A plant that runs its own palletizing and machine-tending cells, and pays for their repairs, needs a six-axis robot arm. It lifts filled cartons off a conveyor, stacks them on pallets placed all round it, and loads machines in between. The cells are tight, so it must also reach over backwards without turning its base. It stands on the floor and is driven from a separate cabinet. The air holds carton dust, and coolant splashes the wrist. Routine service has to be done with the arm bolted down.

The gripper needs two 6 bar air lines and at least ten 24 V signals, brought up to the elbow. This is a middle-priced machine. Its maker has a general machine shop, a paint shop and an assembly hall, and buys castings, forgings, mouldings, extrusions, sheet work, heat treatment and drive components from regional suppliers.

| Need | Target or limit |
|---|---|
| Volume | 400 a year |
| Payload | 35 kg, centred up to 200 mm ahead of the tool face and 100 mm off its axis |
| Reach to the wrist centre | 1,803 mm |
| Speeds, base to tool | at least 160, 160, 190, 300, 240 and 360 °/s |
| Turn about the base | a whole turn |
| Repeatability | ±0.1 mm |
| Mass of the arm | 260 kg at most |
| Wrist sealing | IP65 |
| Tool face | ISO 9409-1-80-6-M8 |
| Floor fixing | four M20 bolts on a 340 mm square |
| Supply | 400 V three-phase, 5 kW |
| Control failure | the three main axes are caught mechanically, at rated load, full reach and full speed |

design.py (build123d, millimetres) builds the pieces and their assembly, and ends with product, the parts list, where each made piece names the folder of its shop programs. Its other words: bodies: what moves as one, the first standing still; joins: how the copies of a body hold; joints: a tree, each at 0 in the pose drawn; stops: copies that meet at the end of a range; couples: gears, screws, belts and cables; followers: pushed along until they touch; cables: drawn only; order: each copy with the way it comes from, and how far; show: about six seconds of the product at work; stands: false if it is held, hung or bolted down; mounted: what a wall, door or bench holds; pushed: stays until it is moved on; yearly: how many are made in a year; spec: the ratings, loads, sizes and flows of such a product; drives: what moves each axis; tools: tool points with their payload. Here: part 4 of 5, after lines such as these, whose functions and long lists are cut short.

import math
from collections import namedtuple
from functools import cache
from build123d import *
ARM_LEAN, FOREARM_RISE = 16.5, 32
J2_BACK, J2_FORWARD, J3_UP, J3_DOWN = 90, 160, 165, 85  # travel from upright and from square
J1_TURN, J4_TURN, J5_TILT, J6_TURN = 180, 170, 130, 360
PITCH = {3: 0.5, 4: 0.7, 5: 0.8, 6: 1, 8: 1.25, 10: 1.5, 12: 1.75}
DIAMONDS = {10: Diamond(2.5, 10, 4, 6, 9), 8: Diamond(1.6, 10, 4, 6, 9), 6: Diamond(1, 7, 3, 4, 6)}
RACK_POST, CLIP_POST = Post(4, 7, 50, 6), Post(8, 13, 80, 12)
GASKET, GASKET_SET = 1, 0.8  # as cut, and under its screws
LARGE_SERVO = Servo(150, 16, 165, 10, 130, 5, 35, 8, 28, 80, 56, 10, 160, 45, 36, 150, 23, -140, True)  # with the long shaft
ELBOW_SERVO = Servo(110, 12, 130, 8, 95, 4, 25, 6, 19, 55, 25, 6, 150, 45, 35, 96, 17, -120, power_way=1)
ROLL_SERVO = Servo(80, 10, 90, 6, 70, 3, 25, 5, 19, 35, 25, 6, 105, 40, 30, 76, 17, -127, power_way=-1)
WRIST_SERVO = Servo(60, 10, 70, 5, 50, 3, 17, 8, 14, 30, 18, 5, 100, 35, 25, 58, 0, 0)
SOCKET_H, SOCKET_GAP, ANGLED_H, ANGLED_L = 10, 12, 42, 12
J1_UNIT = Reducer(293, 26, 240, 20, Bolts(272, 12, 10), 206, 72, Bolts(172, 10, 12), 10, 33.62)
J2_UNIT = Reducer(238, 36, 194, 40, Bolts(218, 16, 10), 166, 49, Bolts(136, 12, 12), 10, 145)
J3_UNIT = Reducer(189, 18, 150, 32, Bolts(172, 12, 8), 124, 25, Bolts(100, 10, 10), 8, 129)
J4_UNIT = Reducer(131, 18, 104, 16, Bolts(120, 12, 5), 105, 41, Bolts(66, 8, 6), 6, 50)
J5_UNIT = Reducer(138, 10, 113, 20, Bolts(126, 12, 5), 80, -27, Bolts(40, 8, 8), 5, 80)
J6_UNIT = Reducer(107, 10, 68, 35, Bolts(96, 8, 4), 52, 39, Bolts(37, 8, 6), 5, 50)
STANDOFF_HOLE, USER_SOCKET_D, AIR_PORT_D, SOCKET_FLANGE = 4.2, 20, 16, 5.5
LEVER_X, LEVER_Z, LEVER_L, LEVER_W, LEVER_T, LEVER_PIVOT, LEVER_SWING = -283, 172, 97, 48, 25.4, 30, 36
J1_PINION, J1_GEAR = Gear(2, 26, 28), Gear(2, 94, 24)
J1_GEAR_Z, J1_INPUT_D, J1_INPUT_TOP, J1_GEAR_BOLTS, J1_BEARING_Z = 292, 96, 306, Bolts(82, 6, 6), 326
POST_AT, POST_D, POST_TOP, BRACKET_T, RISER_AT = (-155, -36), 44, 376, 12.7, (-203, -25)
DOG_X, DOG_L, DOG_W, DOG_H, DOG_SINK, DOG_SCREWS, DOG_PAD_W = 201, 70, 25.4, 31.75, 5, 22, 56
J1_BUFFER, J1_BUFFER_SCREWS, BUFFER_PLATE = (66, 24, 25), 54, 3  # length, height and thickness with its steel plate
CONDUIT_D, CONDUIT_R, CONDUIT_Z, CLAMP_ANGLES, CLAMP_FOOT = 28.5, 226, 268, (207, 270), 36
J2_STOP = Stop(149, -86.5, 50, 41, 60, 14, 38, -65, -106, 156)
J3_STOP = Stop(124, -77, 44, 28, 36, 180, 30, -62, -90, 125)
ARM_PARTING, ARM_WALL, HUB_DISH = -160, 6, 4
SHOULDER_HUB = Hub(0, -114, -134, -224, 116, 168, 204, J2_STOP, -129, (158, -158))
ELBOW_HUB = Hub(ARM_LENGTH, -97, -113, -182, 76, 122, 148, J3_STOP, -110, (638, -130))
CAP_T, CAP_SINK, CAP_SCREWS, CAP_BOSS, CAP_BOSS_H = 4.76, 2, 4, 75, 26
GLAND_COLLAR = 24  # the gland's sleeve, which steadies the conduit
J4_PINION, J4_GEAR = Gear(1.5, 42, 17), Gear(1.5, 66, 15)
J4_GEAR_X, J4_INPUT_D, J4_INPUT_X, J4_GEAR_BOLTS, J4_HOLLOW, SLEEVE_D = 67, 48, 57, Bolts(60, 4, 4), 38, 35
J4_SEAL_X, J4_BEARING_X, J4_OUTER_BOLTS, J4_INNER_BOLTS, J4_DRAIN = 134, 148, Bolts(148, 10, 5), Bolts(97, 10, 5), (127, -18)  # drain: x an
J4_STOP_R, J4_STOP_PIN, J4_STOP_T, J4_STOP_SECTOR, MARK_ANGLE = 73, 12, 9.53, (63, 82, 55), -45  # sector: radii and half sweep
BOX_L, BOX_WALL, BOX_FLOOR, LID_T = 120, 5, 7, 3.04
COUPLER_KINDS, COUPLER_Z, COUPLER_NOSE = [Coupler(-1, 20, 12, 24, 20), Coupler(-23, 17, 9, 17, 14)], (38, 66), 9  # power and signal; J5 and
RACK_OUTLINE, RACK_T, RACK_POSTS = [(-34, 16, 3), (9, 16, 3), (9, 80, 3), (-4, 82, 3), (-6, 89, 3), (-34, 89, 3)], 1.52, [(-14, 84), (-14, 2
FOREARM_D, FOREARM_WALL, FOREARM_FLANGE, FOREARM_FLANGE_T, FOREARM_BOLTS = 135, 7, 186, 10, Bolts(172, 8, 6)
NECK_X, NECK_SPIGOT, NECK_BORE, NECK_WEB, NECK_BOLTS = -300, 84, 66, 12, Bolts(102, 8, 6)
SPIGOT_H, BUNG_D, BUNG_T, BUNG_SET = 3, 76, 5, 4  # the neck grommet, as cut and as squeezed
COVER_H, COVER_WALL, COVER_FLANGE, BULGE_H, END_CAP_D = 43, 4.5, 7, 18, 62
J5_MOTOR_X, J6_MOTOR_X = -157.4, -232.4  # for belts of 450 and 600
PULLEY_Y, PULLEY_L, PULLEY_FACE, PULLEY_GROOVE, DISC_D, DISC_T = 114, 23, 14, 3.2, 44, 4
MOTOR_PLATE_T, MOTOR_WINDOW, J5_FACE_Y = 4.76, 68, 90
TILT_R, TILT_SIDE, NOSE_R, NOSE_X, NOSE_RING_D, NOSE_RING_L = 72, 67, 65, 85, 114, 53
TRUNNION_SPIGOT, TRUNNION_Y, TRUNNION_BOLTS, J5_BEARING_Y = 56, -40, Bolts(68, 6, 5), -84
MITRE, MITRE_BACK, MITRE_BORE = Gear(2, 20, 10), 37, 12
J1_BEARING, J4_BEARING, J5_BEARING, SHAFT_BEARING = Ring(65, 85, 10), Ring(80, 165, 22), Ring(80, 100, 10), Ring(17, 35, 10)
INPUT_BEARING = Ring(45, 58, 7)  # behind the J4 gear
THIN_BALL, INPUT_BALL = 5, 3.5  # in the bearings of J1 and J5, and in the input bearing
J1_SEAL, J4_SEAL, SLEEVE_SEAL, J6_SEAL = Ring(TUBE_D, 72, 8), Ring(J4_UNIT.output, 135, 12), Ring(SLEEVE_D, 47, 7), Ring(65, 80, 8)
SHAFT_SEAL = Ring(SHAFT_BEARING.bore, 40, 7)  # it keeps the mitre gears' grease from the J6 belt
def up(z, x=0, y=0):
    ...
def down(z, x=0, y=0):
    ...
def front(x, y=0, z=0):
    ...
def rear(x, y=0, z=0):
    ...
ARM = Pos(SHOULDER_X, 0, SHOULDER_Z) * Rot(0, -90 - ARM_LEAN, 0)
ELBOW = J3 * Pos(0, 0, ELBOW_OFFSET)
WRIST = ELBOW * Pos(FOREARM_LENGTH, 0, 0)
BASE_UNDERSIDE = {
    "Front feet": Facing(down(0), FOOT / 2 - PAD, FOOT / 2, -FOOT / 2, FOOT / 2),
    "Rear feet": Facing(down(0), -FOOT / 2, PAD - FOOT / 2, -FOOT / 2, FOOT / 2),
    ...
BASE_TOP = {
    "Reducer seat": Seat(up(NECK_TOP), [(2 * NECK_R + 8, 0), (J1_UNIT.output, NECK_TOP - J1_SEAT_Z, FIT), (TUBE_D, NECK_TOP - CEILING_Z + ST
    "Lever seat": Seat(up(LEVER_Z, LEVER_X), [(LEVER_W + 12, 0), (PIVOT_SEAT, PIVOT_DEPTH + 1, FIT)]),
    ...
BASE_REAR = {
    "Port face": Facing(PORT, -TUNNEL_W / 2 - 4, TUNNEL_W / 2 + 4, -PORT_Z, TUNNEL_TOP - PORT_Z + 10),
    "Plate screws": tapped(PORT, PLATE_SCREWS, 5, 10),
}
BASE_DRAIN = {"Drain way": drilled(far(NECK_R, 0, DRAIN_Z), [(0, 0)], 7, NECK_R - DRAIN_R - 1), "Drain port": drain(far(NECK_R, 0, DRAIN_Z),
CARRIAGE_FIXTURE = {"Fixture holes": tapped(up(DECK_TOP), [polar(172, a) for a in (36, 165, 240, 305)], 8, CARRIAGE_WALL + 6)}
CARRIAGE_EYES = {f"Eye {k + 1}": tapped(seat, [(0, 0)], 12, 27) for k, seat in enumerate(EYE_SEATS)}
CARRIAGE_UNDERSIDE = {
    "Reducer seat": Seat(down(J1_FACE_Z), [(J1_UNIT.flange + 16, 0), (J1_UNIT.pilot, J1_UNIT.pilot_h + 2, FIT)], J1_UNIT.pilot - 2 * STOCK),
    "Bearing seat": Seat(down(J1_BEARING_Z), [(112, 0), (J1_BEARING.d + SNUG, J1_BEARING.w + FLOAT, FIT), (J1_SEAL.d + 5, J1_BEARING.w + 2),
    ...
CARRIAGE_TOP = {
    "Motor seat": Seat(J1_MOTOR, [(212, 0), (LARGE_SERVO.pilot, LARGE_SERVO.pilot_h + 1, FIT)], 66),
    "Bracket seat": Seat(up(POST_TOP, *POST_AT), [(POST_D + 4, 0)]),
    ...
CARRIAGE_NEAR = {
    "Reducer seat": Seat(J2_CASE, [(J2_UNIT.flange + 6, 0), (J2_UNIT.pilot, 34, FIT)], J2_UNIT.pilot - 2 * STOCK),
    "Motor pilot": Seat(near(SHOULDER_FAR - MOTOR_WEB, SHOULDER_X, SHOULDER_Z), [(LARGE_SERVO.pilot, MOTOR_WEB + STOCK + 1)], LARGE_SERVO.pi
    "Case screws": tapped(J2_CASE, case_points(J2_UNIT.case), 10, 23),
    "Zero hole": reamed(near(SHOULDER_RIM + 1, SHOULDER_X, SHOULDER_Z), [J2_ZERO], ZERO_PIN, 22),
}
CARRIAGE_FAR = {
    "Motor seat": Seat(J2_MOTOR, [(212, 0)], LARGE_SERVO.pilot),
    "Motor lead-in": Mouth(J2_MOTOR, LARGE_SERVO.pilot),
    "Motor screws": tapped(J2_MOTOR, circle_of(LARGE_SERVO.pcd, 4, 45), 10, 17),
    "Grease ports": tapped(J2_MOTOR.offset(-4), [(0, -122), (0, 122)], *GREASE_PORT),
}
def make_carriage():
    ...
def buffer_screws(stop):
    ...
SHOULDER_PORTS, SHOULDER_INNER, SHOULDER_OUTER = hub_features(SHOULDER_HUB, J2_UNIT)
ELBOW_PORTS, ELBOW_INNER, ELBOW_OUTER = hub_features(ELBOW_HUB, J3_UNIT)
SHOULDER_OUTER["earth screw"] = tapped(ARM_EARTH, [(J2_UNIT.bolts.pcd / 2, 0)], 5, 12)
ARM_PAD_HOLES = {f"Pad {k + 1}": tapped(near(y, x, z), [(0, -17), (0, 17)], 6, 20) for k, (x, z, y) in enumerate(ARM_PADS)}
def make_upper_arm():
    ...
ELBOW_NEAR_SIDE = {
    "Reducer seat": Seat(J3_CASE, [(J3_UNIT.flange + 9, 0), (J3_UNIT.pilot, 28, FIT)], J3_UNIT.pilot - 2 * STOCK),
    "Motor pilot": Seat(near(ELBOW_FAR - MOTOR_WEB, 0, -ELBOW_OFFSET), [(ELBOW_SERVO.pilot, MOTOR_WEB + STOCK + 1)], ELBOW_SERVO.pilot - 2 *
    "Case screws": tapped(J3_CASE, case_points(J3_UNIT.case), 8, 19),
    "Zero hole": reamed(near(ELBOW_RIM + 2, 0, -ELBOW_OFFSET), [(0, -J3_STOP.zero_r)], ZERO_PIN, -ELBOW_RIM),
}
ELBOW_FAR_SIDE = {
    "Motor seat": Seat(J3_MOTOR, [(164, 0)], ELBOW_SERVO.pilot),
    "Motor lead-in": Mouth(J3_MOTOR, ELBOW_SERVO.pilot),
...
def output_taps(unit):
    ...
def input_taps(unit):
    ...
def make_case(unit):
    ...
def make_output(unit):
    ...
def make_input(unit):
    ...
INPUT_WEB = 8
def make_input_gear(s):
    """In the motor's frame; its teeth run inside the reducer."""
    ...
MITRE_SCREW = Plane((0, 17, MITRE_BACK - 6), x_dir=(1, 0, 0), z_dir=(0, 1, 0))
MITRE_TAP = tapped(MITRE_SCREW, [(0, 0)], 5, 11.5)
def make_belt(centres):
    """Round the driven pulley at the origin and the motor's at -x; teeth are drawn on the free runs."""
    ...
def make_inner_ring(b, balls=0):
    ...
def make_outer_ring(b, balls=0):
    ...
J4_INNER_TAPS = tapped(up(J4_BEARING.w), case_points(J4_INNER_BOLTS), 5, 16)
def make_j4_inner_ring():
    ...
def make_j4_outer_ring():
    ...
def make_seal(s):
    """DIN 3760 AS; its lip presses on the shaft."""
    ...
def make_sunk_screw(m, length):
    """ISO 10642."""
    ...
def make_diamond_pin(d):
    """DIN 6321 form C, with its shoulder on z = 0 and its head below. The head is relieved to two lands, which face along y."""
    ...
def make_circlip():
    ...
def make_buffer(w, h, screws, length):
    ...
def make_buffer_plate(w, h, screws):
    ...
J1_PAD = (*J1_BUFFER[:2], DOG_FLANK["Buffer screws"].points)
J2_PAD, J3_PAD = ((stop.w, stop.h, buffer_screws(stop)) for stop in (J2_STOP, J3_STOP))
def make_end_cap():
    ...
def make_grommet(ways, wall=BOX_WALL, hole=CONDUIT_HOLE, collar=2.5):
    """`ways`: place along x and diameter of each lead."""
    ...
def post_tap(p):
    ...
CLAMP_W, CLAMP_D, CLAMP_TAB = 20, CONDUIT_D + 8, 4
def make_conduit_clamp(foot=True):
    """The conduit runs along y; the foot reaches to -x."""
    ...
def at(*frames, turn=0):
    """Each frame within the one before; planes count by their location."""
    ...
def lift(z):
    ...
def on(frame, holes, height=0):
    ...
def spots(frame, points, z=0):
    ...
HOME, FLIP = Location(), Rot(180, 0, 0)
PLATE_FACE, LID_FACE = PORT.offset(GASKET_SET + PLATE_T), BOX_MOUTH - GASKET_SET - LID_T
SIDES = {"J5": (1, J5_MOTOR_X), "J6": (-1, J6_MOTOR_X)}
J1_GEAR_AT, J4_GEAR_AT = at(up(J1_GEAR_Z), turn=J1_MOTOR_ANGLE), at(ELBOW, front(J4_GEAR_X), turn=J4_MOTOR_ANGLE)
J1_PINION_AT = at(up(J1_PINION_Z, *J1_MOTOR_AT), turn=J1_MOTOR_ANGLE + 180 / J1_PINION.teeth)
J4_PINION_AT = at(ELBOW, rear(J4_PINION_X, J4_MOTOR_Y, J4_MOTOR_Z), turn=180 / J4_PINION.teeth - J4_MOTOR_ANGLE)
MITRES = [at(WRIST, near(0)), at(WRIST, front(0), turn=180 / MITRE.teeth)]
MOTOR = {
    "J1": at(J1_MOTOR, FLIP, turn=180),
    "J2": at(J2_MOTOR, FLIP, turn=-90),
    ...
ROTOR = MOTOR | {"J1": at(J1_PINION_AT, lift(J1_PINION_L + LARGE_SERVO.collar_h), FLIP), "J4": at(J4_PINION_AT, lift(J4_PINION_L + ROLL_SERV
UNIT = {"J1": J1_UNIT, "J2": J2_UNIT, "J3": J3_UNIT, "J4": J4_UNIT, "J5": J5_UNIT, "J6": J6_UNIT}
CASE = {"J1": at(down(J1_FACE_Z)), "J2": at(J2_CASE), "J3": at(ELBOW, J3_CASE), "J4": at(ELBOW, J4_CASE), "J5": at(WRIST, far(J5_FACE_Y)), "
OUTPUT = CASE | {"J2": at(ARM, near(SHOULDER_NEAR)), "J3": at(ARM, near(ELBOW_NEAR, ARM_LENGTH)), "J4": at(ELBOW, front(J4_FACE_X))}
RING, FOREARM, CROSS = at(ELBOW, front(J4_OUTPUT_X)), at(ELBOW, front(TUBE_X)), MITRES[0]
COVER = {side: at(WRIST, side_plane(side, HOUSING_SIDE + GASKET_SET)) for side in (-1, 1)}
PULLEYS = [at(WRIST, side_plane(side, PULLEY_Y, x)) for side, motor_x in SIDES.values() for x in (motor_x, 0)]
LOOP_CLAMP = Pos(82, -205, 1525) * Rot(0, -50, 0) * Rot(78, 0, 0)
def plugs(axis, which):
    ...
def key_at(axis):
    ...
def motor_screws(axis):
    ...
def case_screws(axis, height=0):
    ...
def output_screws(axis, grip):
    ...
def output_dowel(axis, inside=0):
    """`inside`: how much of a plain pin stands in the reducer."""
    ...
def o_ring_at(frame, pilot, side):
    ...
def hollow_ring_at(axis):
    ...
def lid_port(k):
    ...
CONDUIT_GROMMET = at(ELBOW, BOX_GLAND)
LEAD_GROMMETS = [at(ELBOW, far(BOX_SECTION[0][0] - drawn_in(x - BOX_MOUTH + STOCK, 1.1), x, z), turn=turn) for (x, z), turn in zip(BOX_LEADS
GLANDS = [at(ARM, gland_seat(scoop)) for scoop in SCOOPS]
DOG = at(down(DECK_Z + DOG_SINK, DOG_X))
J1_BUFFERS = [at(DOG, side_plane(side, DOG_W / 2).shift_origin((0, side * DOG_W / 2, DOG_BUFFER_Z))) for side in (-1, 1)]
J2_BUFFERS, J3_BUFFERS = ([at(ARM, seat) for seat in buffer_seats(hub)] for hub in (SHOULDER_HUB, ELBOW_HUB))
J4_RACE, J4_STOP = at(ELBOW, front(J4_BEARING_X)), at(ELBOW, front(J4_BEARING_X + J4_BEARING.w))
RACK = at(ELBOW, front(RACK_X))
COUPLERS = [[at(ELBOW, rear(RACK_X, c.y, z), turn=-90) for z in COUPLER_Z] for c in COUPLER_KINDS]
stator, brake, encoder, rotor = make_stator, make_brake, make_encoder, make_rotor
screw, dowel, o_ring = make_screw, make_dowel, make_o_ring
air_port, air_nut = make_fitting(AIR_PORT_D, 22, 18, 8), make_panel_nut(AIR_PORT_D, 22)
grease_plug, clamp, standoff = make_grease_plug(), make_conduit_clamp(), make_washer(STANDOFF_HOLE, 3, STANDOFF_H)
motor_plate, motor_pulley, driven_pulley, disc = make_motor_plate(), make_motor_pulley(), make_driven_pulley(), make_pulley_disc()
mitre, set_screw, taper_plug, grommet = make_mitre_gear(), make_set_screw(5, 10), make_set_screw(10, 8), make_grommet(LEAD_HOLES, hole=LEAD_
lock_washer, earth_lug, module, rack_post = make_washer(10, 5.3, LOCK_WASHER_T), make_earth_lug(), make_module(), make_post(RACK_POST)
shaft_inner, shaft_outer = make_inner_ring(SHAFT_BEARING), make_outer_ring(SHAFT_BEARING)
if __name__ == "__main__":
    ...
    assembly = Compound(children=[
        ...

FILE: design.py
        at(down(J1_BEARING_Z + J1_BEARING.w + 2 + J1_SEAL.w)) * make_seal(J1_SEAL),  # J1 seal-1
        HOME * make_carriage(),  # Carriage-1
        DOG * make_stop_dog(),  # Stop dog-1
        *[p * screw(10, 40) for p in on(HOME, CARRIAGE_UNDERSIDE["Dog screws"], DOG_H - DOG_CBORE)],  # Dog screw
        *[p * make_buffer(*J1_PAD, J1_BUFFER[2] - BUFFER_PLATE) for p in J1_BUFFERS],  # J1 buffer
        *[p * make_buffer_plate(*J1_PAD) for p in J1_BUFFERS],  # J1 buffer plate
        *[p * screw(5, 12) for buffer in J1_BUFFERS for p in spots(buffer, DOG_FLANK["Buffer screws"].points, BUFFER_PLATE)],  # J1 buffer screw
        at(up(POST_TOP, *POST_AT)) * make_conduit_bracket(),  # Conduit bracket-1
        *[p * screw(6, 25) for p in on(HOME, CARRIAGE_TOP["Bracket screws"], BRACKET_T)],  # Bracket screw
        *[Rot(0, 0, a) * Pos(CONDUIT_R, 0, CONDUIT_Z) * clamp for a in CLAMP_ANGLES],  # Conduit clamp
        *[p * screw(6, 12) for p in on(HOME, CARRIAGE_TOP["Clamp screws"], CLAMP_TAB)],  # Clamp screw
        *[p * grease_plug for p in on(HOME, CARRIAGE_TOP["Grease ports"], -2)],  # J1 grease plug
        *[p * grease_plug for p in on(HOME, CARRIAGE_FAR["Grease ports"], -2)],  # J2 grease plug

        *[MOTOR[a] * stator(LARGE_SERVO) for a in ("J1", "J2")],  # Large motor
        *[MOTOR[a] * brake(LARGE_SERVO) for a in ("J1", "J2")],  # Large brake
        *[MOTOR[a] * encoder(LARGE_SERVO) for a in ("J1", "J2")],  # Large encoder
        *[ROTOR[a] * rotor(LARGE_SERVO) for a in ("J1", "J2")],  # Large rotor
        *[key_at(a) * make_key(LARGE_SERVO.shaft, LARGE_SERVO.key_l) for a in ("J1", "J2")],  # Large key
        *[o_ring_at(MOTOR[a], LARGE_SERVO.pilot, -1) * o_ring(LARGE_SERVO.pilot) for a in ("J1", "J2")],  # Large motor ring
        *[plugs(a, 0) * make_plug(23) for a in ("J1", "J2")],  # Large power plug
        *[plugs(a, 0) * make_plug(17) for a in ("J3", "J4")],  # Power plug
        *[plugs(a, 1) * make_plug(12) for a in ("J1", "J2", "J3", "J4")],  # Encoder plug
        J1_PINION_AT * make_j1_pinion(),  # J1 pinion-1
        at(J1_PINION_AT, FLIP) * make_j1_pinion_washer(),  # J1 pinion washer-1
        at(J1_PINION_AT, FLIP, lift(J1_END_PLATE.seat)) * screw(10, 40),  # J1 pinion screw-1
        *[p * screw(10, 35) for p in motor_screws("J1")],  # J1 motor screw

        CASE["J2"] * make_case(J2_UNIT),  # J2 reducer case-1
        OUTPUT["J2"] * make_output(J2_UNIT),  # J2 reducer carrier-1
        ROTOR["J2"] * make_input_gear(LARGE_SERVO),  # J2 input gear-1
        at(ROTOR["J2"], lift(LARGE_SERVO.shaft_h + 1 + INPUT_WEB)) * screw(10, 30),  # J2 input screw-1
        o_ring_at(CASE["J2"], J2_UNIT.pilot, 1) * o_ring(J2_UNIT.pilot),  # J2 reducer ring-1
        *[p * screw(10, 45) for p in case_screws("J2")],  # J2 case screw
        *[p * screw(10, 30) for p in motor_screws("J2")],  # J2 motor screw
        output_dowel("J2") * make_diamond_pin(J2_UNIT.dowel),  # J2 dowel-1
        *[p * screw(12, 40) for p in output_screws("J2", SHOULDER_HUB.seat - SHOULDER_HUB.floor)],  # J2 carrier screw
        ARM * make_upper_arm(),  # Upper arm-1
        hollow_ring_at("J2") * o_ring(HOLLOW_RING[J2_UNIT]),  # J2 carrier ring-1
        hollow_ring_at("J3") * o_ring(HOLLOW_RING[J3_UNIT]),  # J3 carrier ring-1
        *[p * taper_plug for ports in (SHOULDER_PORTS, ELBOW_PORTS) for p in on(ARM, ports["drain ports"])],  # Hub drain plug
        *[p * make_buffer(*J2_PAD, J2_STOP.length) for p in J2_BUFFERS],  # J2 buffer
        *[p * make_buffer_plate(*J2_PAD) for p in J2_BUFFERS],  # J2 buffer plate
        *[p * screw(5, 12) for buffer in J2_BUFFERS for p in spots(buffer, buffer_screws(J2_STOP), BUFFER_PLATE)],  # J2 buffer screw
        *[p * make_buffer(*J3_PAD, J3_STOP.length) for p in J3_BUFFERS],  # J3 buffer
        *[p * make_buffer_plate(*J3_PAD) for p in J3_BUFFERS],  # J3 buffer plate
        *[p * screw(5, 12) for buffer in J3_BUFFERS for p in spots(buffer, buffer_screws(J3_STOP), BUFFER_PLATE)],  # J3 buffer screw
        *[p * make_grommet([(0, CONDUIT_D)], ARM_WALL, collar=GLAND_COLLAR) for p in GLANDS],  # Arm gland
        at(ARM, SHOULDER_OUTER["cap seat"].at) * make_shoulder_cap(),  # Shoulder cap-1
        at(ARM, ELBOW_OUTER["cap seat"].at) * make_elbow_cap(),  # Elbow cap-1
        *[p * make_sunk_screw(4, 12) for hub in (SHOULDER_OUTER, ELBOW_OUTER) for p in on(ARM, hub["cap screws"], CAP_T - 0.12)],  # Cap screw

        CASE["J3"] * make_case(J3_UNIT),  # J3 reducer case-1
        OUTPUT["J3"] * make_output(J3_UNIT),  # J3 reducer carrier-1
        ROTOR["J3"] * make_input_gear(ELBOW_SERVO),  # J3 input gear-1
        at(ROTOR["J3"], lift(ELBOW_SERVO.shaft_h + 1 + INPUT_WEB)) * screw(6, 20),  # J3 input screw-1
        o_ring_at(CASE["J3"], J3_UNIT.pilot, 1) * o_ring(J3_UNIT.pilot),  # J3 reducer ring-1
        *[p * screw(8, 25) for p in case_screws("J3")],  # J3 case screw
        output_dowel("J3") * make_diamond_pin(J3_UNIT.dowel),  # J3 dowel-1
        *[p * screw(10, 35) for p in output_screws("J3", ELBOW_HUB.seat - ELBOW_HUB.floor)],  # J3 carrier screw
        ELBOW * make_elbow_housing(),  # Elbow housing-1
        *[p * grease_plug for p in on(ELBOW, ELBOW_FAR_SIDE["Grease ports"], -2)],  # J3 grease plug
        *[p * grease_plug for p in on(ELBOW, ELBOW_REAR["Grease port"])],  # J4 grease plug
        *[p * taper_plug for p in on(ELBOW, ELBOW_FRONT["Drain"])],  # J4 drain plug
        MOTOR["J3"] * stator(ELBOW_SERVO),  # J3 motor-1

        MOTOR["J3"] * brake(ELBOW_SERVO),  # J3 brake-1
        MOTOR["J3"] * encoder(ELBOW_SERVO),  # J3 encoder-1
        ROTOR["J3"] * rotor(ELBOW_SERVO),  # J3 rotor-1
        o_ring_at(MOTOR["J3"], ELBOW_SERVO.pilot, -1) * o_ring(ELBOW_SERVO.pilot),  # J3 motor ring-1
        *[p * screw(8, 25) for p in motor_screws("J3")],  # J3 motor screw
        *[key_at(a) * make_key(ELBOW_SERVO.shaft, ELBOW_SERVO.key_l) for a in ("J3", "J4")],  # Elbow key

        MOTOR["J4"] * stator(ROLL_SERVO),  # J4 motor-1
        MOTOR["J4"] * brake(ROLL_SERVO),  # J4 brake-1
        MOTOR["J4"] * encoder(ROLL_SERVO),  # J4 encoder-1
        ROTOR["J4"] * rotor(ROLL_SERVO),  # J4 rotor-1
        o_ring_at(MOTOR["J4"], ROLL_SERVO.pilot, -1) * o_ring(ROLL_SERVO.pilot),  # J4 motor ring-1
        *[p * screw(6, 20) for p in motor_screws("J4")],  # J4 motor screw
        J4_PINION_AT * make_j4_pinion(),  # J4 pinion-1
        at(J4_PINION_AT, FLIP) * make_j4_pinion_washer(),  # J4 pinion washer-1
        at(J4_PINION_AT, FLIP, lift(J4_END_PLATE.seat)) * screw(6, 20),  # J4 pinion screw-1
        J4_GEAR_AT * make_j4_gear(),  # J4 gear-1
        *[p * screw(4, 20) for p in on(J4_GEAR_AT, J4_GEAR_HOLES["Screw holes"], -4.5)],  # J4 gear screw
        CASE["J4"] * make_case(J4_UNIT),  # J4 reducer case-1
        OUTPUT["J4"] * make_output(J4_UNIT),  # J4 reducer output-1
        CASE["J4"] * make_input(J4_UNIT),  # J4 wave generator-1
        at(ELBOW, front(J4_INPUT_X)) * make_inner_ring(INPUT_BEARING, INPUT_BALL),  # Input bearing inner-1
        at(ELBOW, front(J4_INPUT_X)) * make_outer_ring(INPUT_BEARING, INPUT_BALL),  # Input bearing outer-1
        o_ring_at(CASE["J4"], J4_UNIT.pilot, 1) * o_ring(J4_UNIT.pilot),  # J4 reducer ring-1
        hollow_ring_at("J4") * o_ring(HOLLOW_RING[J4_UNIT]),  # J4 hollow ring-1
        *[p * screw(5, 30) for p in case_screws("J4")],  # J4 case screw
        at(ELBOW, rear(J4_SEAL_X + J4_SEAL.w)) * make_seal(J4_SEAL),  # J4 seal-1
        J4_RACE * make_j4_inner_ring(),  # J4 bearing inner-1
        J4_RACE * make_j4_outer_ring(),  # J4 bearing outer-1
        *[p * screw(5, 35) for p in on(ELBOW, ELBOW_FRONT["Bearing screws"], J4_BEARING.w)[:-4] + on(RING, RING_FRONT_HOLES["Bearing screws"])],  # J4 bearing screw
        J4_STOP * make_j4_stop(),  # J4 stop-1
        *[p * screw(5, 40) for p in on(J4_STOP, J4_STOP_HOLES["Screw holes"], -J4_STOP_CBORE)],  # J4 stop screw
        at(ELBOW, front(SLEEVE_SEAL_X)) * make_seal(SLEEVE_SEAL),  # Sleeve seal-1
        *[p * dowel(J4_STOP_PIN, 18) for p in on(J4_STOP, J4_STOP_HOLES["Pin"], -J4_STOP_T)],  # J4 stop pin
        RING * make_cable_sleeve(),  # Cable sleeve-1
        RING * make_j4_ring(),  # J4 ring-1
        output_dowel("J4") * make_diamond_pin(J4_UNIT.dowel),  # J4 dowel-1
        *[p * screw(6, 60) for p in output_screws("J4", RING_WEB)],  # J4 output screw
        ELBOW * make_junction_box(),  # Junction box-1
        *[p * screw(5, 16) for p in on(ELBOW, ELBOW_REAR["Box screws"], BOX_FLOOR)],  # Box screw
        *[at(p, FLIP) * rack_post for p in spots(RACK, RACK_POSTS, RACK_T + RACK_POST.length)],  # Rack post
        RACK * make_coupler_rack(),  # Coupler rack-1
        *[at(p, FLIP) * screw(4, 8) for p in spots(RACK, RACK_POSTS)],  # Rack screw
        *[p * make_coupler_socket(COUPLER_KINDS[0]) for p in COUPLERS[0]],  # Wrist power socket
        *[p * make_coupler_socket(COUPLER_KINDS[1]) for p in COUPLERS[1]],  # Wrist signal socket
        *[p * make_coupler(COUPLER_KINDS[0]) for p in COUPLERS[0]],  # Wrist power coupler
        *[p * make_coupler(COUPLER_KINDS[1]) for p in COUPLERS[1]],  # Wrist signal coupler
        at(ELBOW, front(BOX_MOUTH - GASKET)) * make_lid_gasket(),  # Lid gasket-1
        at(ELBOW, front(LID_FACE)) * make_junction_lid(),  # Junction lid-1
        *[p * screw(4, 12) for p in on(ELBOW, BOX_REAR["Lid screws"], GASKET_SET + LID_T)],  # Lid screw
        *[lid_port(k) * air_port for k in (0, 1)],  # Air outlet
        lid_port(2) * air_port,  # Tool socket-1
        *[at(lid_port(k), lift(-LID_T), FLIP) * air_nut for k in (0, 1, 2)],  # Lid nut
        CONDUIT_GROMMET * make_grommet([(0, CONDUIT_D)]),  # Conduit grommet-1
        *[p * grommet for p in LEAD_GROMMETS],  # Lead grommet
        LOOP_CLAMP * make_conduit_clamp(False),  # Loop clamp-1

        FOREARM * make_forearm_tube(),  # Forearm tube-1
        *[p * screw(6, 20) for p in on(RING, RING_FRONT_HOLES["Forearm screws"], FOREARM_FLANGE_T)],  # Forearm screw
        *[p * screw(6, 25) for p in on(WRIST, HOUSING_NECK["Neck screws"], NECK_WEB)],  # Neck screw
        *[p * dowel(6, 18) for p in on(RING, RING_FRONT_HOLES["Forearm dowel"], -9.5) + on(WRIST, HOUSING_NECK["Neck dowel"], -9.5)],  # Forearm dowel
        *[at(WRIST, front(NECK_X + SPIGOT_H + BUNG_SET - BUNG_T), turn=turn) * make_neck_grommet() for turn in (0, 180)],  # Neck grommet
        WRIST * make_wrist_housing(),  # Wrist housing-1
        *[MOTOR[a] * stator(WRIST_SERVO) for a in SIDES],  # Wrist motor
        *[MOTOR[a] * brake(WRIST_SERVO) for a in SIDES],  # Wrist brake
        *[MOTOR[a] * encoder(WRIST_SERVO) for a in SIDES],  # Wrist encoder
        *[ROTOR[a] * rotor(WRIST_SERVO) for a in SIDES],  # Wrist rotor
        *[plugs(a, 0) * make_plug(15) for a in SIDES],  # Wrist plug
        *[plugs(a, 1) * make_plug(12) for a in SIDES],  # Encoder plug
        *[MOTOR[a] * motor_plate for a in SIDES],  # Motor plate
        *[p * screw(5, 12) for a in SIDES for p in on(MOTOR[a], servo_screws(WRIST_SERVO), MOTOR_PLATE_T)],  # Wrist motor screw
        *[p * screw(5, 16) for a in SIDES for p in spots(MOTOR[a], PLATE_SLOTS, MOTOR_PLATE_T)],  # Tension screw
        *[at(p, lift(PULLEY_KEY[0] - PULLEY_Y)) * make_key(WRIST_SERVO.shaft, WRIST_SERVO.key_l) for p in PULLEYS],  # Pulley key
        *[p * motor_pulley for p in PULLEYS[::2]],  # Motor pulley
        *[p * driven_pulley for p in PULLEYS[1::2]],  # Driven pulley
        *[at(p, lift(PULLEY_L)) * disc for p in PULLEYS],  # Pulley disc
        *[at(p, lift(PULLEY_L + DISC_T - 0.1)) * make_sunk_screw(5, 16) for p in PULLEYS],  # Pulley screw
        at(PULLEYS[1], lift(PULLEY_L - PULLEY_FACE + 1)) * make_belt(-J5_MOTOR_X),  # J5 belt-1
        at(PULLEYS[3], lift(PULLEY_L - PULLEY_FACE + 1)) * make_belt(-J6_MOTOR_X),  # J6 belt-1
        at(COVER[1], lift(-GASKET_SET)) * make_far_gasket(),  # Far gasket-1
        at(COVER[-1], lift(-GASKET_SET)) * make_near_gasket(),  # Near gasket-1
        COVER[1] * make_far_cover(),  # Far cover-1
        COVER[-1] * make_near_cover(),  # Near cover-1
        at(COVER[-1], lift(COVER_H + BULGE_H - 8)) * make_end_cap(),  # End cap-1
        *[p * screw(4, 16) for p in spots(COVER[1], cover_screws(1), COVER_FLANGE)],  # Far cover screw
        *[p * screw(4, 16) for p in spots(COVER[-1], cover_screws(-1), COVER_FLANGE)],  # Near cover screw

        CASE["J5"] * make_case(J5_UNIT),  # J5 reducer case-1
        OUTPUT["J5"] * make_output(J5_UNIT),  # J5 reducer output-1
        CASE["J5"] * make_input(J5_UNIT),  # J5 wave generator-1
        o_ring_at(CASE["J5"], J5_UNIT.pilot, 1) * o_ring(J5_UNIT.pilot),  # J5 reducer ring-1
        *[p * screw(5, 20) for p in case_screws("J5")],  # J5 case screw
        output_dowel("J5", 6.5) * dowel(5, 14),  # J5 dowel-1
        *[p * screw(8, 25) for p in output_screws("J5", TILT_WEB)],  # J5 output screw
        WRIST * make_tilt_body(),  # Tilt body-1
        *[p * taper_plug for port in ("Grease inlet", "Grease outlet") for p in on(WRIST, TILT_RIM[port])],  # Wrist grease plug
        CROSS * make_trunnion(),  # Trunnion-1
        *[p * screw(5, 45) for p in on(CROSS, TRUNNION_HOLES["Screw holes"])],  # Trunnion screw
        at(CROSS, lift(-J5_BEARING_Y)) * make_inner_ring(J5_BEARING, THIN_BALL),  # J5 bearing inner-1
        at(CROSS, lift(-J5_BEARING_Y)) * make_outer_ring(J5_BEARING, THIN_BALL),  # J5 bearing outer-1
        CROSS * make_bearing_spacer(),  # Bearing spacer-1
        CROSS * make_cross_shaft(),  # Cross shaft-1
        *[at(CROSS, lift(z)) * shaft_inner for z in SHAFT_BEARINGS_Z],  # Shaft bearing inner
        *[at(CROSS, lift(z)) * shaft_outer for z in SHAFT_BEARINGS_Z],  # Shaft bearing outer
        at(CROSS, lift(CIRCLIP_Z)) * make_circlip(),  # Circlip-1
        at(CROSS, lift(TRUNNION_END), FLIP) * make_seal(SHAFT_SEAL),  # Shaft seal-1
        *[p * mitre for p in MITRES],  # Mitre gear
        *[at(p, lift(MITRE_KEY[0])) * make_key(MITRE_BORE, MITRE_KEY[1]) for p in MITRES],  # Mitre key
        *[at(p, MITRE_SCREW.offset(-1)) * set_screw for p in MITRES],  # Mitre set screw

        CASE["J6"] * make_case(J6_UNIT),  # J6 reducer case-1
        OUTPUT["J6"] * make_output(J6_UNIT),  # J6 reducer output-1
        at(MITRES[1], lift(NOSE_X)) * make_input(J6_UNIT),  # J6 wave generator-1
        o_ring_at(CASE["J6"], J6_UNIT.pilot, 1) * o_ring(J6_UNIT.pilot),  # J6 reducer ring-1
        CASE["J6"] * make_nose_ring(),  # Nose ring-1
        *[p * screw(4, 50) for p in case_screws("J6", NOSE_RING_L - 12)],  # J6 case screw
        at(CASE["J6"], lift(NOSE_RING_L), FLIP) * make_seal(J6_SEAL),  # J6 seal-1
        output_dowel("J6", 6.5) * dowel(5, 14),  # J6 dowel-1
        CASE["J6"] * make_tool_flange(),  # Tool flange-1
        *[p * screw(6, 35) for p in output_screws("J6", FLANGE_FLOOR - 7 - J6_UNIT.output_z)],  # J6 output screw
    ])

# ================================================================ The product
RED, GREY, DARK_GREY, LIGHT_GREY = "#c8191c paint", "#737373 paint", "#636365 paint", "#a8a8a8 paint"
UP, DOWN, NEAR, FAR, BEHIND = (0, 0, 1), (0, 0, -1), (0, -1, 0), (0, 1, 0), (-1, 0, 0)


def point(frame, x=0, y=0, z=0):
    return [round(v, 3) for v in at(frame, Pos(x, y, z)).position]


def way(frame, x=0, y=0, z=0):
    return [round(v, 6) for v in at(frame, Pos(x, y, z)).position - at(frame).position]


AHEAD, BACK = way(ELBOW, 1), way(ELBOW, -1)


def copies(names):
    """"Pin" is Pin-1; "Pin*3" is Pin-1 to Pin-3; "Pin*4:6" is Pin-4 to Pin-6."""
    listed = []
    for name in names.split(", "):
        piece, _, run = name.partition("*")
        first, _, last = run.rpartition(":")
        listed += [f"{piece}-{k}" for k in range(int(first or 1), int(last) + 1)] if run else [name if name[0] == "@" or "-" in name else name + "-1"]
    return listed


def made(name, material, finish, *groups):
    piece = {"folder": name.lower().replace(" ", "_"), "material": material, "finish": finish}
    taps = [h for group in groups for h in group.values() if getattr(h, "kind", "") == "tap"]
    return {name: piece | ({"threads": threads_of(*taps)} if taps else {})}


def bought(name, what, finish="steel", grams=None, material="steel", threads=None):
    return {name: {"bought": what, "finish": finish, "material": material} | ({"grams": grams} if grams else {}) | ({"threads": threads} if threads else {})}


def standard(what, names):
    return {name: {"bought": what} for name in names.split(", ")}


def thread(d, pitch, z0, z1, male=True):
    return [{"male": male, "d": d, "pitch": pitch, "from": [0, 0, z0], "to": [0, 0, z1]}]


def servo(name, s, what, grams):
    taps = threads_of(servo_screws(s)) if not s.power else servo_threads(s, -s.stator, 0)
    return (bought(f"{name} motor", what, DARK_GREY, grams[0], threads=taps) | bought(f"{name} brake", what, DARK_GREY, grams[1], threads=servo_threads(s, -s.stator - s.brake, -s.stator))
            | bought(f"{name} encoder", what, DARK_GREY, grams[2], "aluminium", servo_threads(s, -servo_length(s), -s.stator - s.brake)) | bought(f"{name} rotor", what, "steel", grams[3], threads=threads_of(shaft_tap(s))))


def reducer(axis, output, entry, what, grams):
    unit = UNIT[axis]
    taps = threads_of(input_taps(unit)) if axis in ("J1", "J4", "J5") else None
    return (bought(f"{axis} reducer case", what, GREY, grams[0]) | bought(f"{axis} reducer {output}", what, "steel", grams[1], threads=threads_of(output_taps(unit)))
            | bought(f"{axis} {entry}", what, "steel", grams[2], threads=taps) | o_rings(f"{axis} reducer ring", unit.pilot))


def o_rings(name, pilot):
    return standard(f"ORING {pilot}x{cord_of(pilot)}", name)


def diamond_pin(axis):
    d = UNIT[axis].dowel
    return bought(f"{axis} dowel", f"diamond locating pin DIN 6321 form C, head {d} g6, shank {DIAMONDS[d].shank} n6, short, hardened and ground")


def seal(name, s):
    return bought(name, f"radial shaft seal DIN 3760 AS {s.bore}x{s.d}x{s.w} NBR", "black rubber", material="rubber NBR")


def bearing(name, what):
    return bought(f"{name} inner", what) | bought(f"{name} outer", what)


def buffer(name, what):
    return bought(name, what, "black plastic", material="TPU") | bought(f"{name} plate", what, "zinc steel")


def post(name, p):
    taps = thread(p.m, PITCH[p.m], 0, -p.stud) + threads_of(post_tap(p))
    return bought(name, f"hexagon standoff M{p.m} x {p.length}, male and female, {p.across} across flats", "zinc steel", threads=taps)


def plug(name, d, what, grams):
    return bought(name, what, DARK_GREY, grams, "zinc", thread(d, 1, 0, SOCKET_H + 1, False))


IRON, CAST_ALUMINIUM, ALUMINIUM, TEMPERED, STEEL, SHEET, BRONZE = "ductile iron", "aluminium A356", "aluminium 6061-T6", "alloy steel 42CrMo4", "steel C45", "mild steel S235", "phosphor bronze"
J4_ROLLERS = "crossed roller bearing with mounting holes, RU124 class, 80x165x22, sealed, 33 kN dynamic, 51 kN static"
PIECES = {
    **made("Base", IRON, GREY, BASE_UNDERSIDE, BASE_TOP, BASE_REAR, BASE_DRAIN),
    **made("Base floor", "galvanised steel DX51D", "zinc steel"),
    **made("Reducer guard", "aluminium 5052-H32", GREY),
    **made("Cable tube", STEEL, "blackened steel"),
    **made("Stop lever", STEEL, GREY),
    **made("Lever pin", TEMPERED, "blackened steel"),
    **made("Lever roller", BRONZE, "bronze"),
    **made("Lever pivot", TEMPERED, "blackened steel"),
    **made("Stop dog", STEEL, GREY, DOG_FLANK),
    **made("Port gasket", "rubber NBR", "black rubber"),
    **made("Connector plate", SHEET, GREY, PLATE_DRILLED),
    **made("Battery board", "FR4", "green"),
    **made("Carriage", IRON, RED, CARRIAGE_FIXTURE, CARRIAGE_EYES, CARRIAGE_UNDERSIDE, CARRIAGE_TOP, CARRIAGE_NEAR, CARRIAGE_FAR),
    **made("Conduit bracket", ALUMINIUM, RED),
    **made("Centre gear", TEMPERED, "steel"),
    **made("J1 pinion", TEMPERED, "steel"),
    **made("J1 pinion washer", TEMPERED, "steel"),
    **made("Upper arm", IRON, RED, SHOULDER_PORTS, SHOULDER_INNER, SHOULDER_OUTER, ELBOW_PORTS, ELBOW_INNER, ELBOW_OUTER, ARM_PAD_HOLES),
    **made("Shoulder cap", CAST_ALUMINIUM, RED),
    **made("Elbow cap", "aluminium 5052-H32", RED),
    **made("Elbow housing", CAST_ALUMINIUM, RED, ELBOW_NEAR_SIDE, ELBOW_FAR_SIDE, ELBOW_FRONT, ELBOW_REAR),
    **made("J4 pinion", TEMPERED, "steel"),
    **made("J4 pinion washer", TEMPERED, "steel"),
    **made("J4 gear", TEMPERED, "steel"),
    **made("J4 ring", ALUMINIUM, "#787874 anodised aluminium", RING_FRONT_HOLES),
    **made("J4 stop", STEEL, "blackened steel"),
    **made("Cable sleeve", STEEL, "blackened steel"),
    **made("Coupler rack", "galvanised steel DX51D", "zinc steel"),
    **made("Junction box", CAST_ALUMINIUM, RED, BOX_FRONT, BOX_REAR),
    **made("Junction lid", "aluminium 5052-H32", RED),
    **made("Lid gasket", "rubber NBR", "black rubber"),
    **made("Forearm tube", CAST_ALUMINIUM, RED),
    **made("Neck grommet", "rubber NBR", "black rubber"),
    **made("Wrist housing", CAST_ALUMINIUM, RED, *HOUSING_SIDES.values(), HOUSING_NECK),
    **made("Motor plate", SHEET, "zinc steel"),
    **made("Motor pulley", ALUMINIUM, "aluminium"),
    **made("Driven pulley", ALUMINIUM, "aluminium"),
    **made("Pulley disc", ALUMINIUM, "aluminium"),
    **made("Far gasket", "rubber NBR", "black rubber"),
    **made("Near gasket", "rubber NBR", "black rubber"),
    **made("Far cover", CAST_ALUMINIUM, RED),
    **made("Near cover", CAST_ALUMINIUM, RED),
    **made("Tilt body", CAST_ALUMINIUM, RED, TILT_NEAR, TILT_NOSE, TILT_RIM),
    **made("Trunnion", "aluminium 7075-T6", "aluminium"),
    **made("Cross shaft", TEMPERED, "steel", SHAFT_TAP),
    **made("Nose ring", ALUMINIUM, RED),
    **made("Tool flange", STEEL, "nickel", FLANGE_FRONT_HOLES),
    **made("Bearing spacer", ALUMINIUM, "aluminium"),

    **servo("Large", LARGE_SERVO, "AC servo motor 400 V 3 kW 14.3 N m, to 4500 rpm, 150 frame, with 24 V brake, absolute encoder and thermal protector", (9500, 2000, 700, 3300)),

    **servo("J3", ELBOW_SERVO, "AC servo motor 400 V 2.4 kW 7.6 N m, to 5000 rpm, 110 frame, with 24 V brake, absolute encoder and thermal protector", (5300, 1100, 400, 1800)),
    **servo("J4", ROLL_SERVO, "AC servo motor 400 V 1 kW 3.18 N m, to 6000 rpm, 80 frame, with 24 V brake, absolute encoder and thermal protector", (2050, 600, 200, 700)),
    **servo("Wrist", WRIST_SERVO, "AC servo motor 400 V 600 W 1.91 N m, to 6000 rpm, 60 frame, with 24 V brake, absolute encoder and thermal protector", (1200, 350, 100, 380)),
    **reducer("J1", "carrier", "reducer input", "hollow cycloidal reducer, RV-155C class, 33.62:1, with angular-contact main bearings for 7000 N m", (13500, 20800, 1700)),
    **reducer("J2", "carrier", "input gear", "cycloidal reducer, RV-160N class, 145:1, with angular-contact main bearings", (8000, 14100, 700)),
    **reducer("J3", "carrier", "input gear", "cycloidal reducer, RV-80N class, 129:1, with angular-contact main bearings", (3300, 6000, 350)),
    **reducer("J4", "output", "wave generator", "hollow strain wave reducer, size 40, 50:1, with input shaft in a locating ball bearing, output with an 80 H6 pilot and a hardened and ground seal track, without output bearing", (1250, 1250, 1150)),
    **reducer("J5", "output", "wave generator", "strain wave reducer, size 32, 80:1, with input shaft and crossed roller bearing, sealed and greased for life", (1800, 950, 450)),
    **reducer("J6", "output", "wave generator", "strain wave reducer, size 25, 50:1, with input shaft and crossed roller bearing", (1000, 400, 300)),
    **bought("Mitre gear", "stock mitre gear, module 2, 20 teeth, hardened, bore 12 with keyway", threads=threads_of(MITRE_TAP)),
    **bought("J5 belt", "toothed belt HTD 450-5M-12", "black rubber", 22, "rubber CR"),
    **bought("J6 belt", "toothed belt HTD 600-5M-12", "black rubber", 29, "rubber CR"),
    **bearing("J1 bearing", "ball bearing 61813, 65x85x10"),
    **bearing("Input bearing", "ball bearing 61809, 45x58x7"),
    **bought("J4 bearing inner", J4_ROLLERS, grams=1100, threads=threads_of(J4_INNER_TAPS)), **bought("J4 bearing outer", J4_ROLLERS, grams=1500),
    **bearing("J5 bearing", "ball bearing 61816-2RS, 80x100x10"),
    **standard("BEARING 6003", "Shaft bearing inner, Shaft bearing outer"),
    **seal("J1 seal", J1_SEAL), **seal("J4 seal", J4_SEAL), **seal("Sleeve seal", SLEEVE_SEAL), **seal("Shaft seal", SHAFT_SEAL), **seal("J6 seal", J6_SEAL),
    **o_rings("Large motor ring", LARGE_SERVO.pilot), **o_rings("J3 motor ring", ELBOW_SERVO.pilot), **o_rings("J4 motor ring", ROLL_SERVO.pilot),
    **o_rings("J1 hollow ring", HOLLOW_RING[J1_UNIT]), **o_rings("J2 carrier ring", HOLLOW_RING[J2_UNIT]), **o_rings("J3 carrier ring", HOLLOW_RING[J3_UNIT]), **o_rings("J4 hollow ring", HOLLOW_RING[J4_UNIT]),
    **bought("End cap", "sealing cap EC 62x8 NBR", "#484a48 rubber", material="rubber NBR"),
    "Circlip": {"bought": "circlip DIN 472 35x1.5", "material": "spring steel", "finish": "blackened steel", "flexible": True},
    **bought("Large key", "parallel key DIN 6885 A 8x7x56"),
    **bought("Elbow key", "parallel key DIN 6885 A 6x6x25"),
    **bought("Pulley key", "parallel key DIN 6885 A 5x5x18"),
    **bought("Mitre key", "parallel key DIN 6885 A 4x4x14"),
    **{name: piece for port in ("J1 drain", "Hub drain", "J4 drain", "Wrist grease") for name, piece in bought(f"{port} plug", "taper screw plug DIN 906 M10x1", "zinc steel", threads=thread(10, 1, 0, -8)).items()},
    **{name: piece for axis in ("J1", "J2", "J3", "J4") for name, piece in bought(f"{axis} grease plug", "screw plug M10x1 with captive NBR seal", "zinc steel", threads=thread(10, 1, 0, -8)).items()},
    **buffer("J1 buffer", "polyurethane stop pad 66x24x25, 95 Shore A, on a steel plate"),
    **buffer("J2 buffer", "polyurethane stop block 50x41x60, 70 Shore D, on a steel plate"),
    **buffer("J3 buffer", "polyurethane stop block 44x28x36, 70 Shore D, on a steel plate"),

    **bought("Power socket", "modular heavy-duty connector housing size 24B for 6 clip-in modules, with earth terminal and cap", LIGHT_GREY, 400, "aluminium"),
    **bought("Signal socket", "modular heavy-duty connector housing size 16B for 4 clip-in modules, with cap", LIGHT_GREY, 300, "aluminium"),
    **bought("Power module", "clip-in crimp module, 6 contacts, 500 V 16 A, for one motor with its earth and brake", "grey plastic", 20, "PC"),
    **bought("Signal module", "clip-in crimp module, 17 contacts, 160 V, for encoders, thermistors and screens", "grey plastic", 20, "PC"),
    **bought("User socket", "round socket M20 with clip-in crimp insert, 12 contacts, 24 V 2 A", "nickel", 45, "brass", thread(USER_SOCKET_D, 1.5, 0, -16)),
    **bought("User socket nut", "lock nut M20x1.5", "nickel", material="brass", threads=thread(USER_SOCKET_D, 1.5, 0, 5, False)),
    **bought("Air inlet", "reducing push-in bulkhead fitting M16, 8 to 6 mm tube", "#8c8f2e plastic", 35, "brass", thread(AIR_PORT_D, 1.5, 0, -16)),
    **bought("Air outlet", "reducing push-in bulkhead fitting M16, 8 to 6 mm tube", "#ead2cc plastic", 35, "brass", thread(AIR_PORT_D, 1.5, 0, -16)),
    **bought("Tool socket", "round socket M16 with clip-in crimp insert, 12 contacts, 24 V 2 A", "#ead2cc plastic", 30, "brass", thread(AIR_PORT_D, 1.5, 0, -16)),
    **{name: piece for nut in ("Air inlet nut", "Lid nut") for name, piece in bought(nut, "lock nut M16x1.5", "nickel", material="brass", threads=thread(AIR_PORT_D, 1.5, 0, 5, False)).items()},
    **plug("Large power plug", 23, "keyed angled plug M23, 630 V 30 A, motor and brake", 160),
    **plug("Power plug", 17, "keyed straight plug M17, 630 V 20 A, motor and brake", 80),
    **plug("Encoder plug", 12, "keyed angled plug M12, 8 contacts", 30),
    **plug("Wrist plug", 15, "keyed angled plug M15, 630 V 14 A, motor and brake", 40),
    # One pair for each wrist motor: three phases and earth, two empty ways, and the brake
    **bought("Wrist power socket", "latching crimp socket for a panel, Mini-Fit class, 4.2 pitch, 8 ways, 600 V 9 A", "white plastic", 5, "PA6"),
    **bought("Wrist power coupler", "latching crimp plug, Mini-Fit class, 4.2 pitch, 8 ways, 600 V 9 A", "white plastic", 4, "PA6"),
    **bought("Wrist signal socket", "latching crimp socket for a panel, Micro-Fit class, 3.0 pitch, 10 ways, for encoder, thermistor and screen", "black plastic", 3, "PA6"),
    **bought("Wrist signal coupler", "latching crimp plug, Micro-Fit class, 3.0 pitch, 10 ways, for encoder, thermistor and screen", "black plastic", 2, "PA6"),
    **post("Rack post", RACK_POST), **post("Clip post", CLIP_POST),
    **bought("Earth lock washer", "serrated lock washer DIN 6798 A 5.3", "zinc steel"),
    **bought("Earth lug", "angled crimp ring lug M5 for 4 mm2", "nickel", material="copper"),
    **bought("Conduit clamp", "hinged conduit clamp NW 23 with foot", "dark grey plastic", 25, "PA6"),
    **bought("Loop clamp", "conduit clamp NW 23 with eye", "dark grey plastic", 22, "PA6"),
    **bought("Harness clip", "rubber-lined clip DIN 3016 32x20", "zinc steel", 26),
    **bought("Conduit grommet", "slit conduit grommet NW 23 for a 32 hole", "dark grey rubber", material="rubber EPDM"),
    **bought("Arm gland", "slit conduit grommet NW 23 with a sleeve, for a 32 hole in a 6 wall, gripping the corrugation", "#a81619 rubber", material="rubber EPDM"),
    **bought("Lead grommet", "slit two-lead grommet, 7 and 4, for a 28 hole", "black rubber", material="rubber EPDM"),
    # The pilots centre the reducers' outputs, and these only clock them: each is pressed in with its lands facing along the bolt circle
    **diamond_pin("J1"), **diamond_pin("J2"), **diamond_pin("J3"), **diamond_pin("J4"),

    # Cap screws are class 12.9; all screws but the earth stud and the bonding screws are set with medium threadlocker
    **standard("STANDOFF M3x10", "Standoff"),
    **standard("ISO7089 M5", "Earth washer"),
    **standard("ISO4032 M5", "Earth nut"),
    **standard("ISO2338 6x18", "Forearm dowel"),
    **standard("ISO2338 12x18", "J4 stop pin"),
    **standard("ISO2338 5x14", "J5 dowel, J6 dowel"),
    **standard("ISO7380 M4x8", "Floor screw"),
    **standard("ISO4026 M5x10", "Mitre set screw"),
    **standard("ISO10642 M4x12", "Cap screw"),
    **standard("ISO10642 M5x16", "Pulley screw"),
    **standard("ISO4762 M3x6", "Board screw"),
    **standard("ISO4762 M4x8", "Rack screw"),
    **standard("ISO4762 M4x10", "Socket screw"),
    **standard("ISO4762 M4x12", "Lid screw"),
    **standard("ISO4762 M4x16", "Far cover screw, Near cover screw"),
    **standard("ISO4762 M4x20", "J4 gear screw"),
    **standard("ISO4762 M4x50", "J6 case screw"),
    **standard("ISO4762 M5x12", "Guard screw, Plate screw, Wrist motor screw, Bonding screw, J1 buffer screw, J2 buffer screw, J3 buffer screw"),
    **standard("ISO4762 M5x16", "Earth screw, Box screw, Tension screw"),
    **standard("ISO4762 M5x20", "J5 case screw"),
    **standard("ISO4762 M5x30", "J4 case screw"),
    **standard("ISO4762 M5x35", "J4 bearing screw"),
    **standard("ISO4762 M5x40", "J4 stop screw"),
    **standard("ISO4762 M5x45", "Trunnion screw"),
    **standard("ISO4762 M6x12", "Clamp screw"),
    **standard("ISO4762 M6x20", "Centre gear screw, J3 input screw, J4 pinion screw, J4 motor screw, Forearm screw"),
    **standard("ISO4762 M6x25", "Bracket screw, Neck screw"),
    **standard("ISO4762 M6x35", "J6 output screw"),
    **standard("ISO4762 M6x60", "J4 output screw"),
    **standard("ISO4762 M8x16", "Clip screw"),
    **standard("ISO4762 M8x25", "J3 case screw, J3 motor screw, J5 output screw"),
    **standard("ISO4762 M10x30", "J2 input screw, J2 motor screw"),
    **standard("ISO4762 M10x35", "J1 motor screw, J3 carrier screw"),
    **standard("ISO4762 M10x40", "Dog screw, J1 pinion screw"),
    **standard("ISO4762 M10x45", "J1 case screw, J2 case screw"),
    **standard("ISO4762 M12x40", "J1 carrier screw, J2 carrier screw"),
}

BODIES = {
    "base": "Base",
    "stop lever": "Stop lever, Lever pin, Lever roller",
    "carriage": "Carriage, J1 reducer case, J1 reducer ring, J1 case screw*12, J1 bearing outer, J1 seal, Stop dog, Dog screw*2, J1 buffer*2, J1 buffer plate*2, J1 buffer screw*4, Conduit bracket, Bracket screw*2, Conduit clamp*2, Clamp screw*2, "
                "J1 grease plug*2, J2 grease plug*2, Large motor*2, Large brake*2, Large encoder*2, Large motor ring*2, Large power plug*2, Encoder plug*2, "
                "J1 motor screw*4, J2 motor screw*4, J2 reducer case, J2 reducer ring, J2 case screw*16",
    "J1 input": "J1 reducer input, Centre gear, Centre gear screw*6, J1 bearing inner",
    "J1 rotor": "Large rotor-1, Large key-1, J1 pinion, J1 pinion washer, J1 pinion screw",
    "J2 rotor": "Large rotor-2, Large key-2, J2 input gear, J2 input screw",
    "upper arm": "Upper arm, J2 reducer carrier, J2 dowel, J2 carrier screw*11, J3 reducer carrier, J3 dowel, J3 carrier screw*9, Shoulder cap, Elbow cap, Cap screw*8, "
                 "J2 carrier ring, J3 carrier ring, Hub drain plug*4, J2 buffer*2, J2 buffer plate*2, J2 buffer screw*4, J3 buffer*2, J3 buffer plate*2, J3 buffer screw*4, "
                 "Arm gland*2, Earth lock washer-3, Earth lug-3, Bonding screw-2",
    "elbow": "Elbow housing, J3 reducer case, J3 reducer ring, J3 case screw*12, J3 grease plug*2, J4 grease plug, J4 drain plug, J3 motor, J3 brake, J3 encoder, J3 motor ring, J3 motor screw*4, "
             "J4 motor, J4 brake, J4 encoder, J4 motor ring, J4 motor screw*4, Power plug*2, Encoder plug*3:4, J4 reducer case, J4 reducer ring, J4 case screw*12, J4 seal, Sleeve seal, Input bearing outer, "
             "J4 bearing outer, J4 bearing screw*6, J4 stop, J4 stop screw*4, J4 stop pin, Rack post*2, Coupler rack, Rack screw*2, Wrist power socket*2, Wrist signal socket*2, Wrist power coupler*2, Wrist signal coupler*2, "
             "Junction box, Box screw*3, Lid gasket, Junction lid, Lid screw*5, Air outlet*2, Tool socket, Lid nut*3, Conduit grommet, Lead grommet*2, Loop clamp",
    "J3 rotor": "J3 rotor, Elbow key-1, J3 input gear, J3 input screw",
    "J4 rotor": "J4 rotor, Elbow key-2, J4 pinion, J4 pinion washer, J4 pinion screw",
    "J4 input": "J4 wave generator, J4 gear, J4 gear screw*4, Input bearing inner",
    "forearm": "Forearm tube, Forearm dowel*2, Neck grommet*2, J4 bearing inner, J4 bearing screw*7:16, J4 reducer output, J4 hollow ring, J4 ring, Cable sleeve, J4 dowel, J4 output screw*7, Forearm screw*8, Neck screw*8, "
               "Wrist housing, Wrist motor*2, Wrist brake*2, Wrist encoder*2, Wrist plug*2, Encoder plug*5:6, Motor plate*2, Wrist motor screw*8, Tension screw*8, "
               "J5 belt, J6 belt, Far gasket, Near gasket, Far cover, Near cover, End cap, Far cover screw*7, Near cover screw*7, "
               "J5 reducer case, J5 reducer ring, J5 case screw*12, J5 bearing outer",
    "J5 rotor": "Wrist rotor-1, Pulley key-1, Motor pulley-1, Pulley disc-1, Pulley screw-1",
    "J5 input": "J5 wave generator, Pulley key-2, Driven pulley-1, Pulley disc-2, Pulley screw-2",
    "J6 rotor": "Wrist rotor-2, Pulley key-3, Motor pulley-2, Pulley disc-3, Pulley screw-3",
    "wrist": "Tilt body, Wrist grease plug*2, J5 reducer output, J5 dowel, J5 output screw*7, Trunnion, Trunnion screw*6, J5 bearing inner, Bearing spacer, Shaft bearing outer*2, Circlip, Shaft seal, J6 reducer case, J6 reducer ring, Nose ring, J6 case screw*8, J6 seal",
    "cross shaft": "Cross shaft, Shaft bearing inner*2, Mitre gear-1, Mitre key-1, Mitre set screw-1, Pulley key-4, Driven pulley-2, Pulley disc-4, Pulley screw-4",
    "J6 input": "J6 wave generator, Mitre gear-2, Mitre key-2, Mitre set screw-2",
    "flange": "Tool flange, J6 reducer output, J6 dowel, J6 output screw*7",
}

# Only a ball bearing's inner ring is pressed; its outer ring slides into its seat
PRESSED = [
    ("Cable tube, J1 dowel, Lever pivot", "Base"), ("Lever pin", "Stop lever"), ("Standoff*4", "Connector plate"), ("J1 seal", "Carriage"), ("J1 bearing inner", "Centre gear"),
    ("J2 dowel, J3 dowel", "Upper arm"), ("J4 seal, Sleeve seal", "Elbow housing"), ("Input bearing inner", "J4 wave generator"), ("J4 stop pin", "J4 stop"), ("Cable sleeve, J4 dowel, Forearm dowel-1", "J4 ring"), ("End cap", "Near cover"),
    ("Forearm dowel-2", "Wrist housing"), ("J5 dowel", "Tilt body"), ("J5 bearing inner, Shaft seal", "Trunnion"), ("Shaft bearing inner*2", "Cross shaft"), ("J6 seal", "Nose ring"), ("J6 dowel", "Tool flange"),
]
SNAPPED = [("Conduit grommet, Lead grommet*2", "Junction box"), ("Arm gland*2", "Upper arm"), ("Wrist power socket*2, Wrist signal socket*2", "Coupler rack"), ("Power module*6", "Power socket"), ("Signal module*4", "Signal socket")]
LATCHED = [(f"Wrist {kind} coupler-{k}", f"Wrist {kind} socket-{k}") for kind in ("power", "signal") for k in (1, 2)]
BONDED = [(f"{axis} buffer-{k}", f"{axis} buffer plate-{k}") for axis in ("J1", "J2", "J3") for k in (1, 2)]  # as they are bought


def hinge(name, parent, child, frame, axis, *travel):
    return {"name": name, "type": "hinge", "on": parent, "moves": child, "at": point(frame), "axis": axis} | ({"range": list(travel)} if travel else {})


def spindle(name, parent, frame, axis):
    return hinge(name, parent, name, frame, axis)


J3_POSE = FOREARM_RISE - ARM_LEAN
# The ranges are the controller's; the hard stops of J1 to J4 lie 1 to 2 degrees beyond them
JOINTS = [
    hinge("J1", "base", "carriage", CASE["J1"], UP, -J1_TURN, J1_TURN),
    hinge("J2", "carriage", "upper arm", CASE["J2"], FAR, ARM_LEAN - J2_BACK, ARM_LEAN + J2_FORWARD),
    hinge("J3", "upper arm", "elbow", CASE["J3"], NEAR, -J3_DOWN - J3_POSE, J3_UP - J3_POSE),
    hinge("J4", "elbow", "forearm", CASE["J4"], AHEAD, -J4_TURN, J4_TURN),
    hinge("J5", "forearm", "wrist", WRIST, NEAR, -J5_TILT, J5_TILT),
    hinge("J6", "wrist", "flange", CASE["J6"], AHEAD, -J6_TURN, J6_TURN),
    hinge("stop lever", "base", "stop lever", Pos(LEVER_X, 0, LEVER_Z), UP, -LEVER_SWING, LEVER_SWING),
    spindle("J1 input", "carriage", J1_GEAR_AT, UP), spindle("J1 rotor", "carriage", MOTOR["J1"], UP),
    spindle("J2 rotor", "carriage", MOTOR["J2"], FAR), spindle("J3 rotor", "elbow", MOTOR["J3"], NEAR),
    spindle("J4 input", "elbow", J4_GEAR_AT, AHEAD), spindle("J4 rotor", "elbow", MOTOR["J4"], AHEAD),
    spindle("J5 input", "forearm", PULLEYS[1], NEAR), spindle("J5 rotor", "forearm", MOTOR["J5"], NEAR),
    spindle("J6 input", "wrist", CASE["J6"], AHEAD), spindle("cross shaft", "wrist", PULLEYS[3], NEAR), spindle("J6 rotor", "forearm", MOTOR["J6"], NEAR),
]


def couple(follows, drive, between, **how):
    return {"follows": follows, "drive": drive, "between": copies(between), **how}


COUPLES = [
    couple("J1 input", "J1", "J1 reducer input, J1 reducer carrier", ratio=-J1_UNIT.ratio, unit=True),
    couple("J1 rotor", "J1 input", "J1 pinion, Centre gear", ratio=-J1_GEAR.teeth / J1_PINION.teeth),
    couple("J2 rotor", "J2", "J2 input gear, J2 reducer carrier", ratio=J2_UNIT.ratio, unit=True),
    couple("J3 rotor", "J3", "J3 input gear, J3 reducer carrier", ratio=-J3_UNIT.ratio, unit=True),
    couple("J4 input", "J4", "J4 wave generator, J4 reducer output", ratio=-J4_UNIT.ratio, unit=True),
    couple("J4 rotor", "J4 input", "J4 pinion, J4 gear", ratio=-J4_GEAR.teeth / J4_PINION.teeth),
    couple("J5 input", "J5", "J5 wave generator, J5 reducer output", ratio=-J5_UNIT.ratio, unit=True),
    couple("J5 rotor", "J5 input", "Motor pulley-1, Driven pulley-1", belt="J5 belt-1"),
    couple("J6 input", "J6", "J6 wave generator, J6 reducer output", ratio=-J6_UNIT.ratio, unit=True),
    couple("cross shaft", "J6 input", "Mitre gear-1, Mitre gear-2", ratio=-1),
    couple("J6 rotor", "cross shaft", "Motor pulley-2, Driven pulley-2", belt="J6 belt-1"),  # tilting J5 adds 1.25 turns of this motor a turn, which the controller makes up
]


def drive(joint, by, rated, peak, speed):
    return {"joint": joint, "by": copies(by), "rated": rated, "peak": peak, "speed": speed, "brake": True}


# Each rating is the lower of the reducer's and of motor x ratio x efficiency (0.8 cycloidal, 0.75 strain wave); the peaks are the controller's limits, within both.
# At full speed the motors turn at 3750, 4350, 4730, 4580, 4580 and 4270 rpm.
DRIVES = [
    drive("J1", "Large motor-1, Large rotor-1", 1390, 2450, 185),
    drive("J2", "Large motor-2, Large rotor-2", 1600, 4000, 180),
    drive("J3", "J3 motor, J3 rotor", 780, 1500, 220),
    drive("J4", "J4 motor, J4 rotor", 175, 280, 350),
    drive("J5", "Wrist motor-1, Wrist rotor-1", 143, 280, 275),
    drive("J6", "Wrist motor-2, Wrist rotor-2", 51, 127, 410) | {"with": "J5"},
]


def put(names, direction=None, travel=40):
    return {"put": copies(names)} | ({"from": direction, "travel": travel} if direction else {})


def group(name, *steps):
    return {"group": name, "steps": list(steps)}


def put_on(names, frames, travel):
    """One step a frame, along its z."""
    return [put(", ".join(f"{name}-{k + 1}" for name in names.split(", ")), way(frame, z=1), travel) for k, frame in enumerate(frames)]


def buffer_steps(axis, frames, travel):
    screws = [put(f"{axis} buffer screw*{2 * k + 1}:{2 * k + 2}", way(frame, z=1), travel) for k, frame in enumerate(frames)]
    return [*put_on(f"{axis} buffer, {axis} buffer plate", frames, 10), *screws]


def bond_steps(k, direction, travel):
    return [put(name, direction, travel) for name in (f"Earth lock washer-{k + 1}", f"Earth lug-{k + 1}", f"Bonding screw-{k}")]


def motor_steps(axis, name, k, key):
    """A motor with its key."""
    return [put(", ".join(f"{name} {part}-{k}" for part in ("motor", "brake", "encoder", "rotor"))), put(key, way(ROTOR[axis], 1), 10)]


def plug_steps(axis, power):
    return [put(name, way(plugs(axis, which), z=1), 15) for which, name in ((1, f"Encoder plug-{axis[1]}"), (0, power))]


def mitre_steps(k):
    return [put(f"Mitre key-{k}", way(MITRES[k - 1], 1), 10), put(f"Mitre gear-{k}", way(MITRES[k - 1], z=-1), 30), put(f"Mitre set screw-{k}", way(MITRES[k - 1], y=1), 15)]


def wrist_motor(axis, k, side):
    return group(f"{axis} drive", *motor_steps(axis, "Wrist", k, f"Pulley key-{2 * k - 1}"), *plug_steps(axis, f"Wrist plug-{k}"), put(f"Motor plate-{k}", side), put(f"Wrist motor screw*{4 * k - 3}:{4 * k}", side, 20), put(f"Motor pulley-{k}", side))


def belt_steps(axis, k, side):
    return [put(f"@{axis} drive", side, 210), put(f"Tension screw*{4 * k - 3}:{4 * k}", side, 20), put(f"Pulley key-{2 * k}", AHEAD, 6), put(f"Driven pulley-{k}", side), put(f"{axis} belt", side, 20),
            put(f"Pulley disc*{2 * k - 1}:{2 * k}", side, 10), put(f"Pulley screw*{2 * k - 1}:{2 * k}", side, 20)]
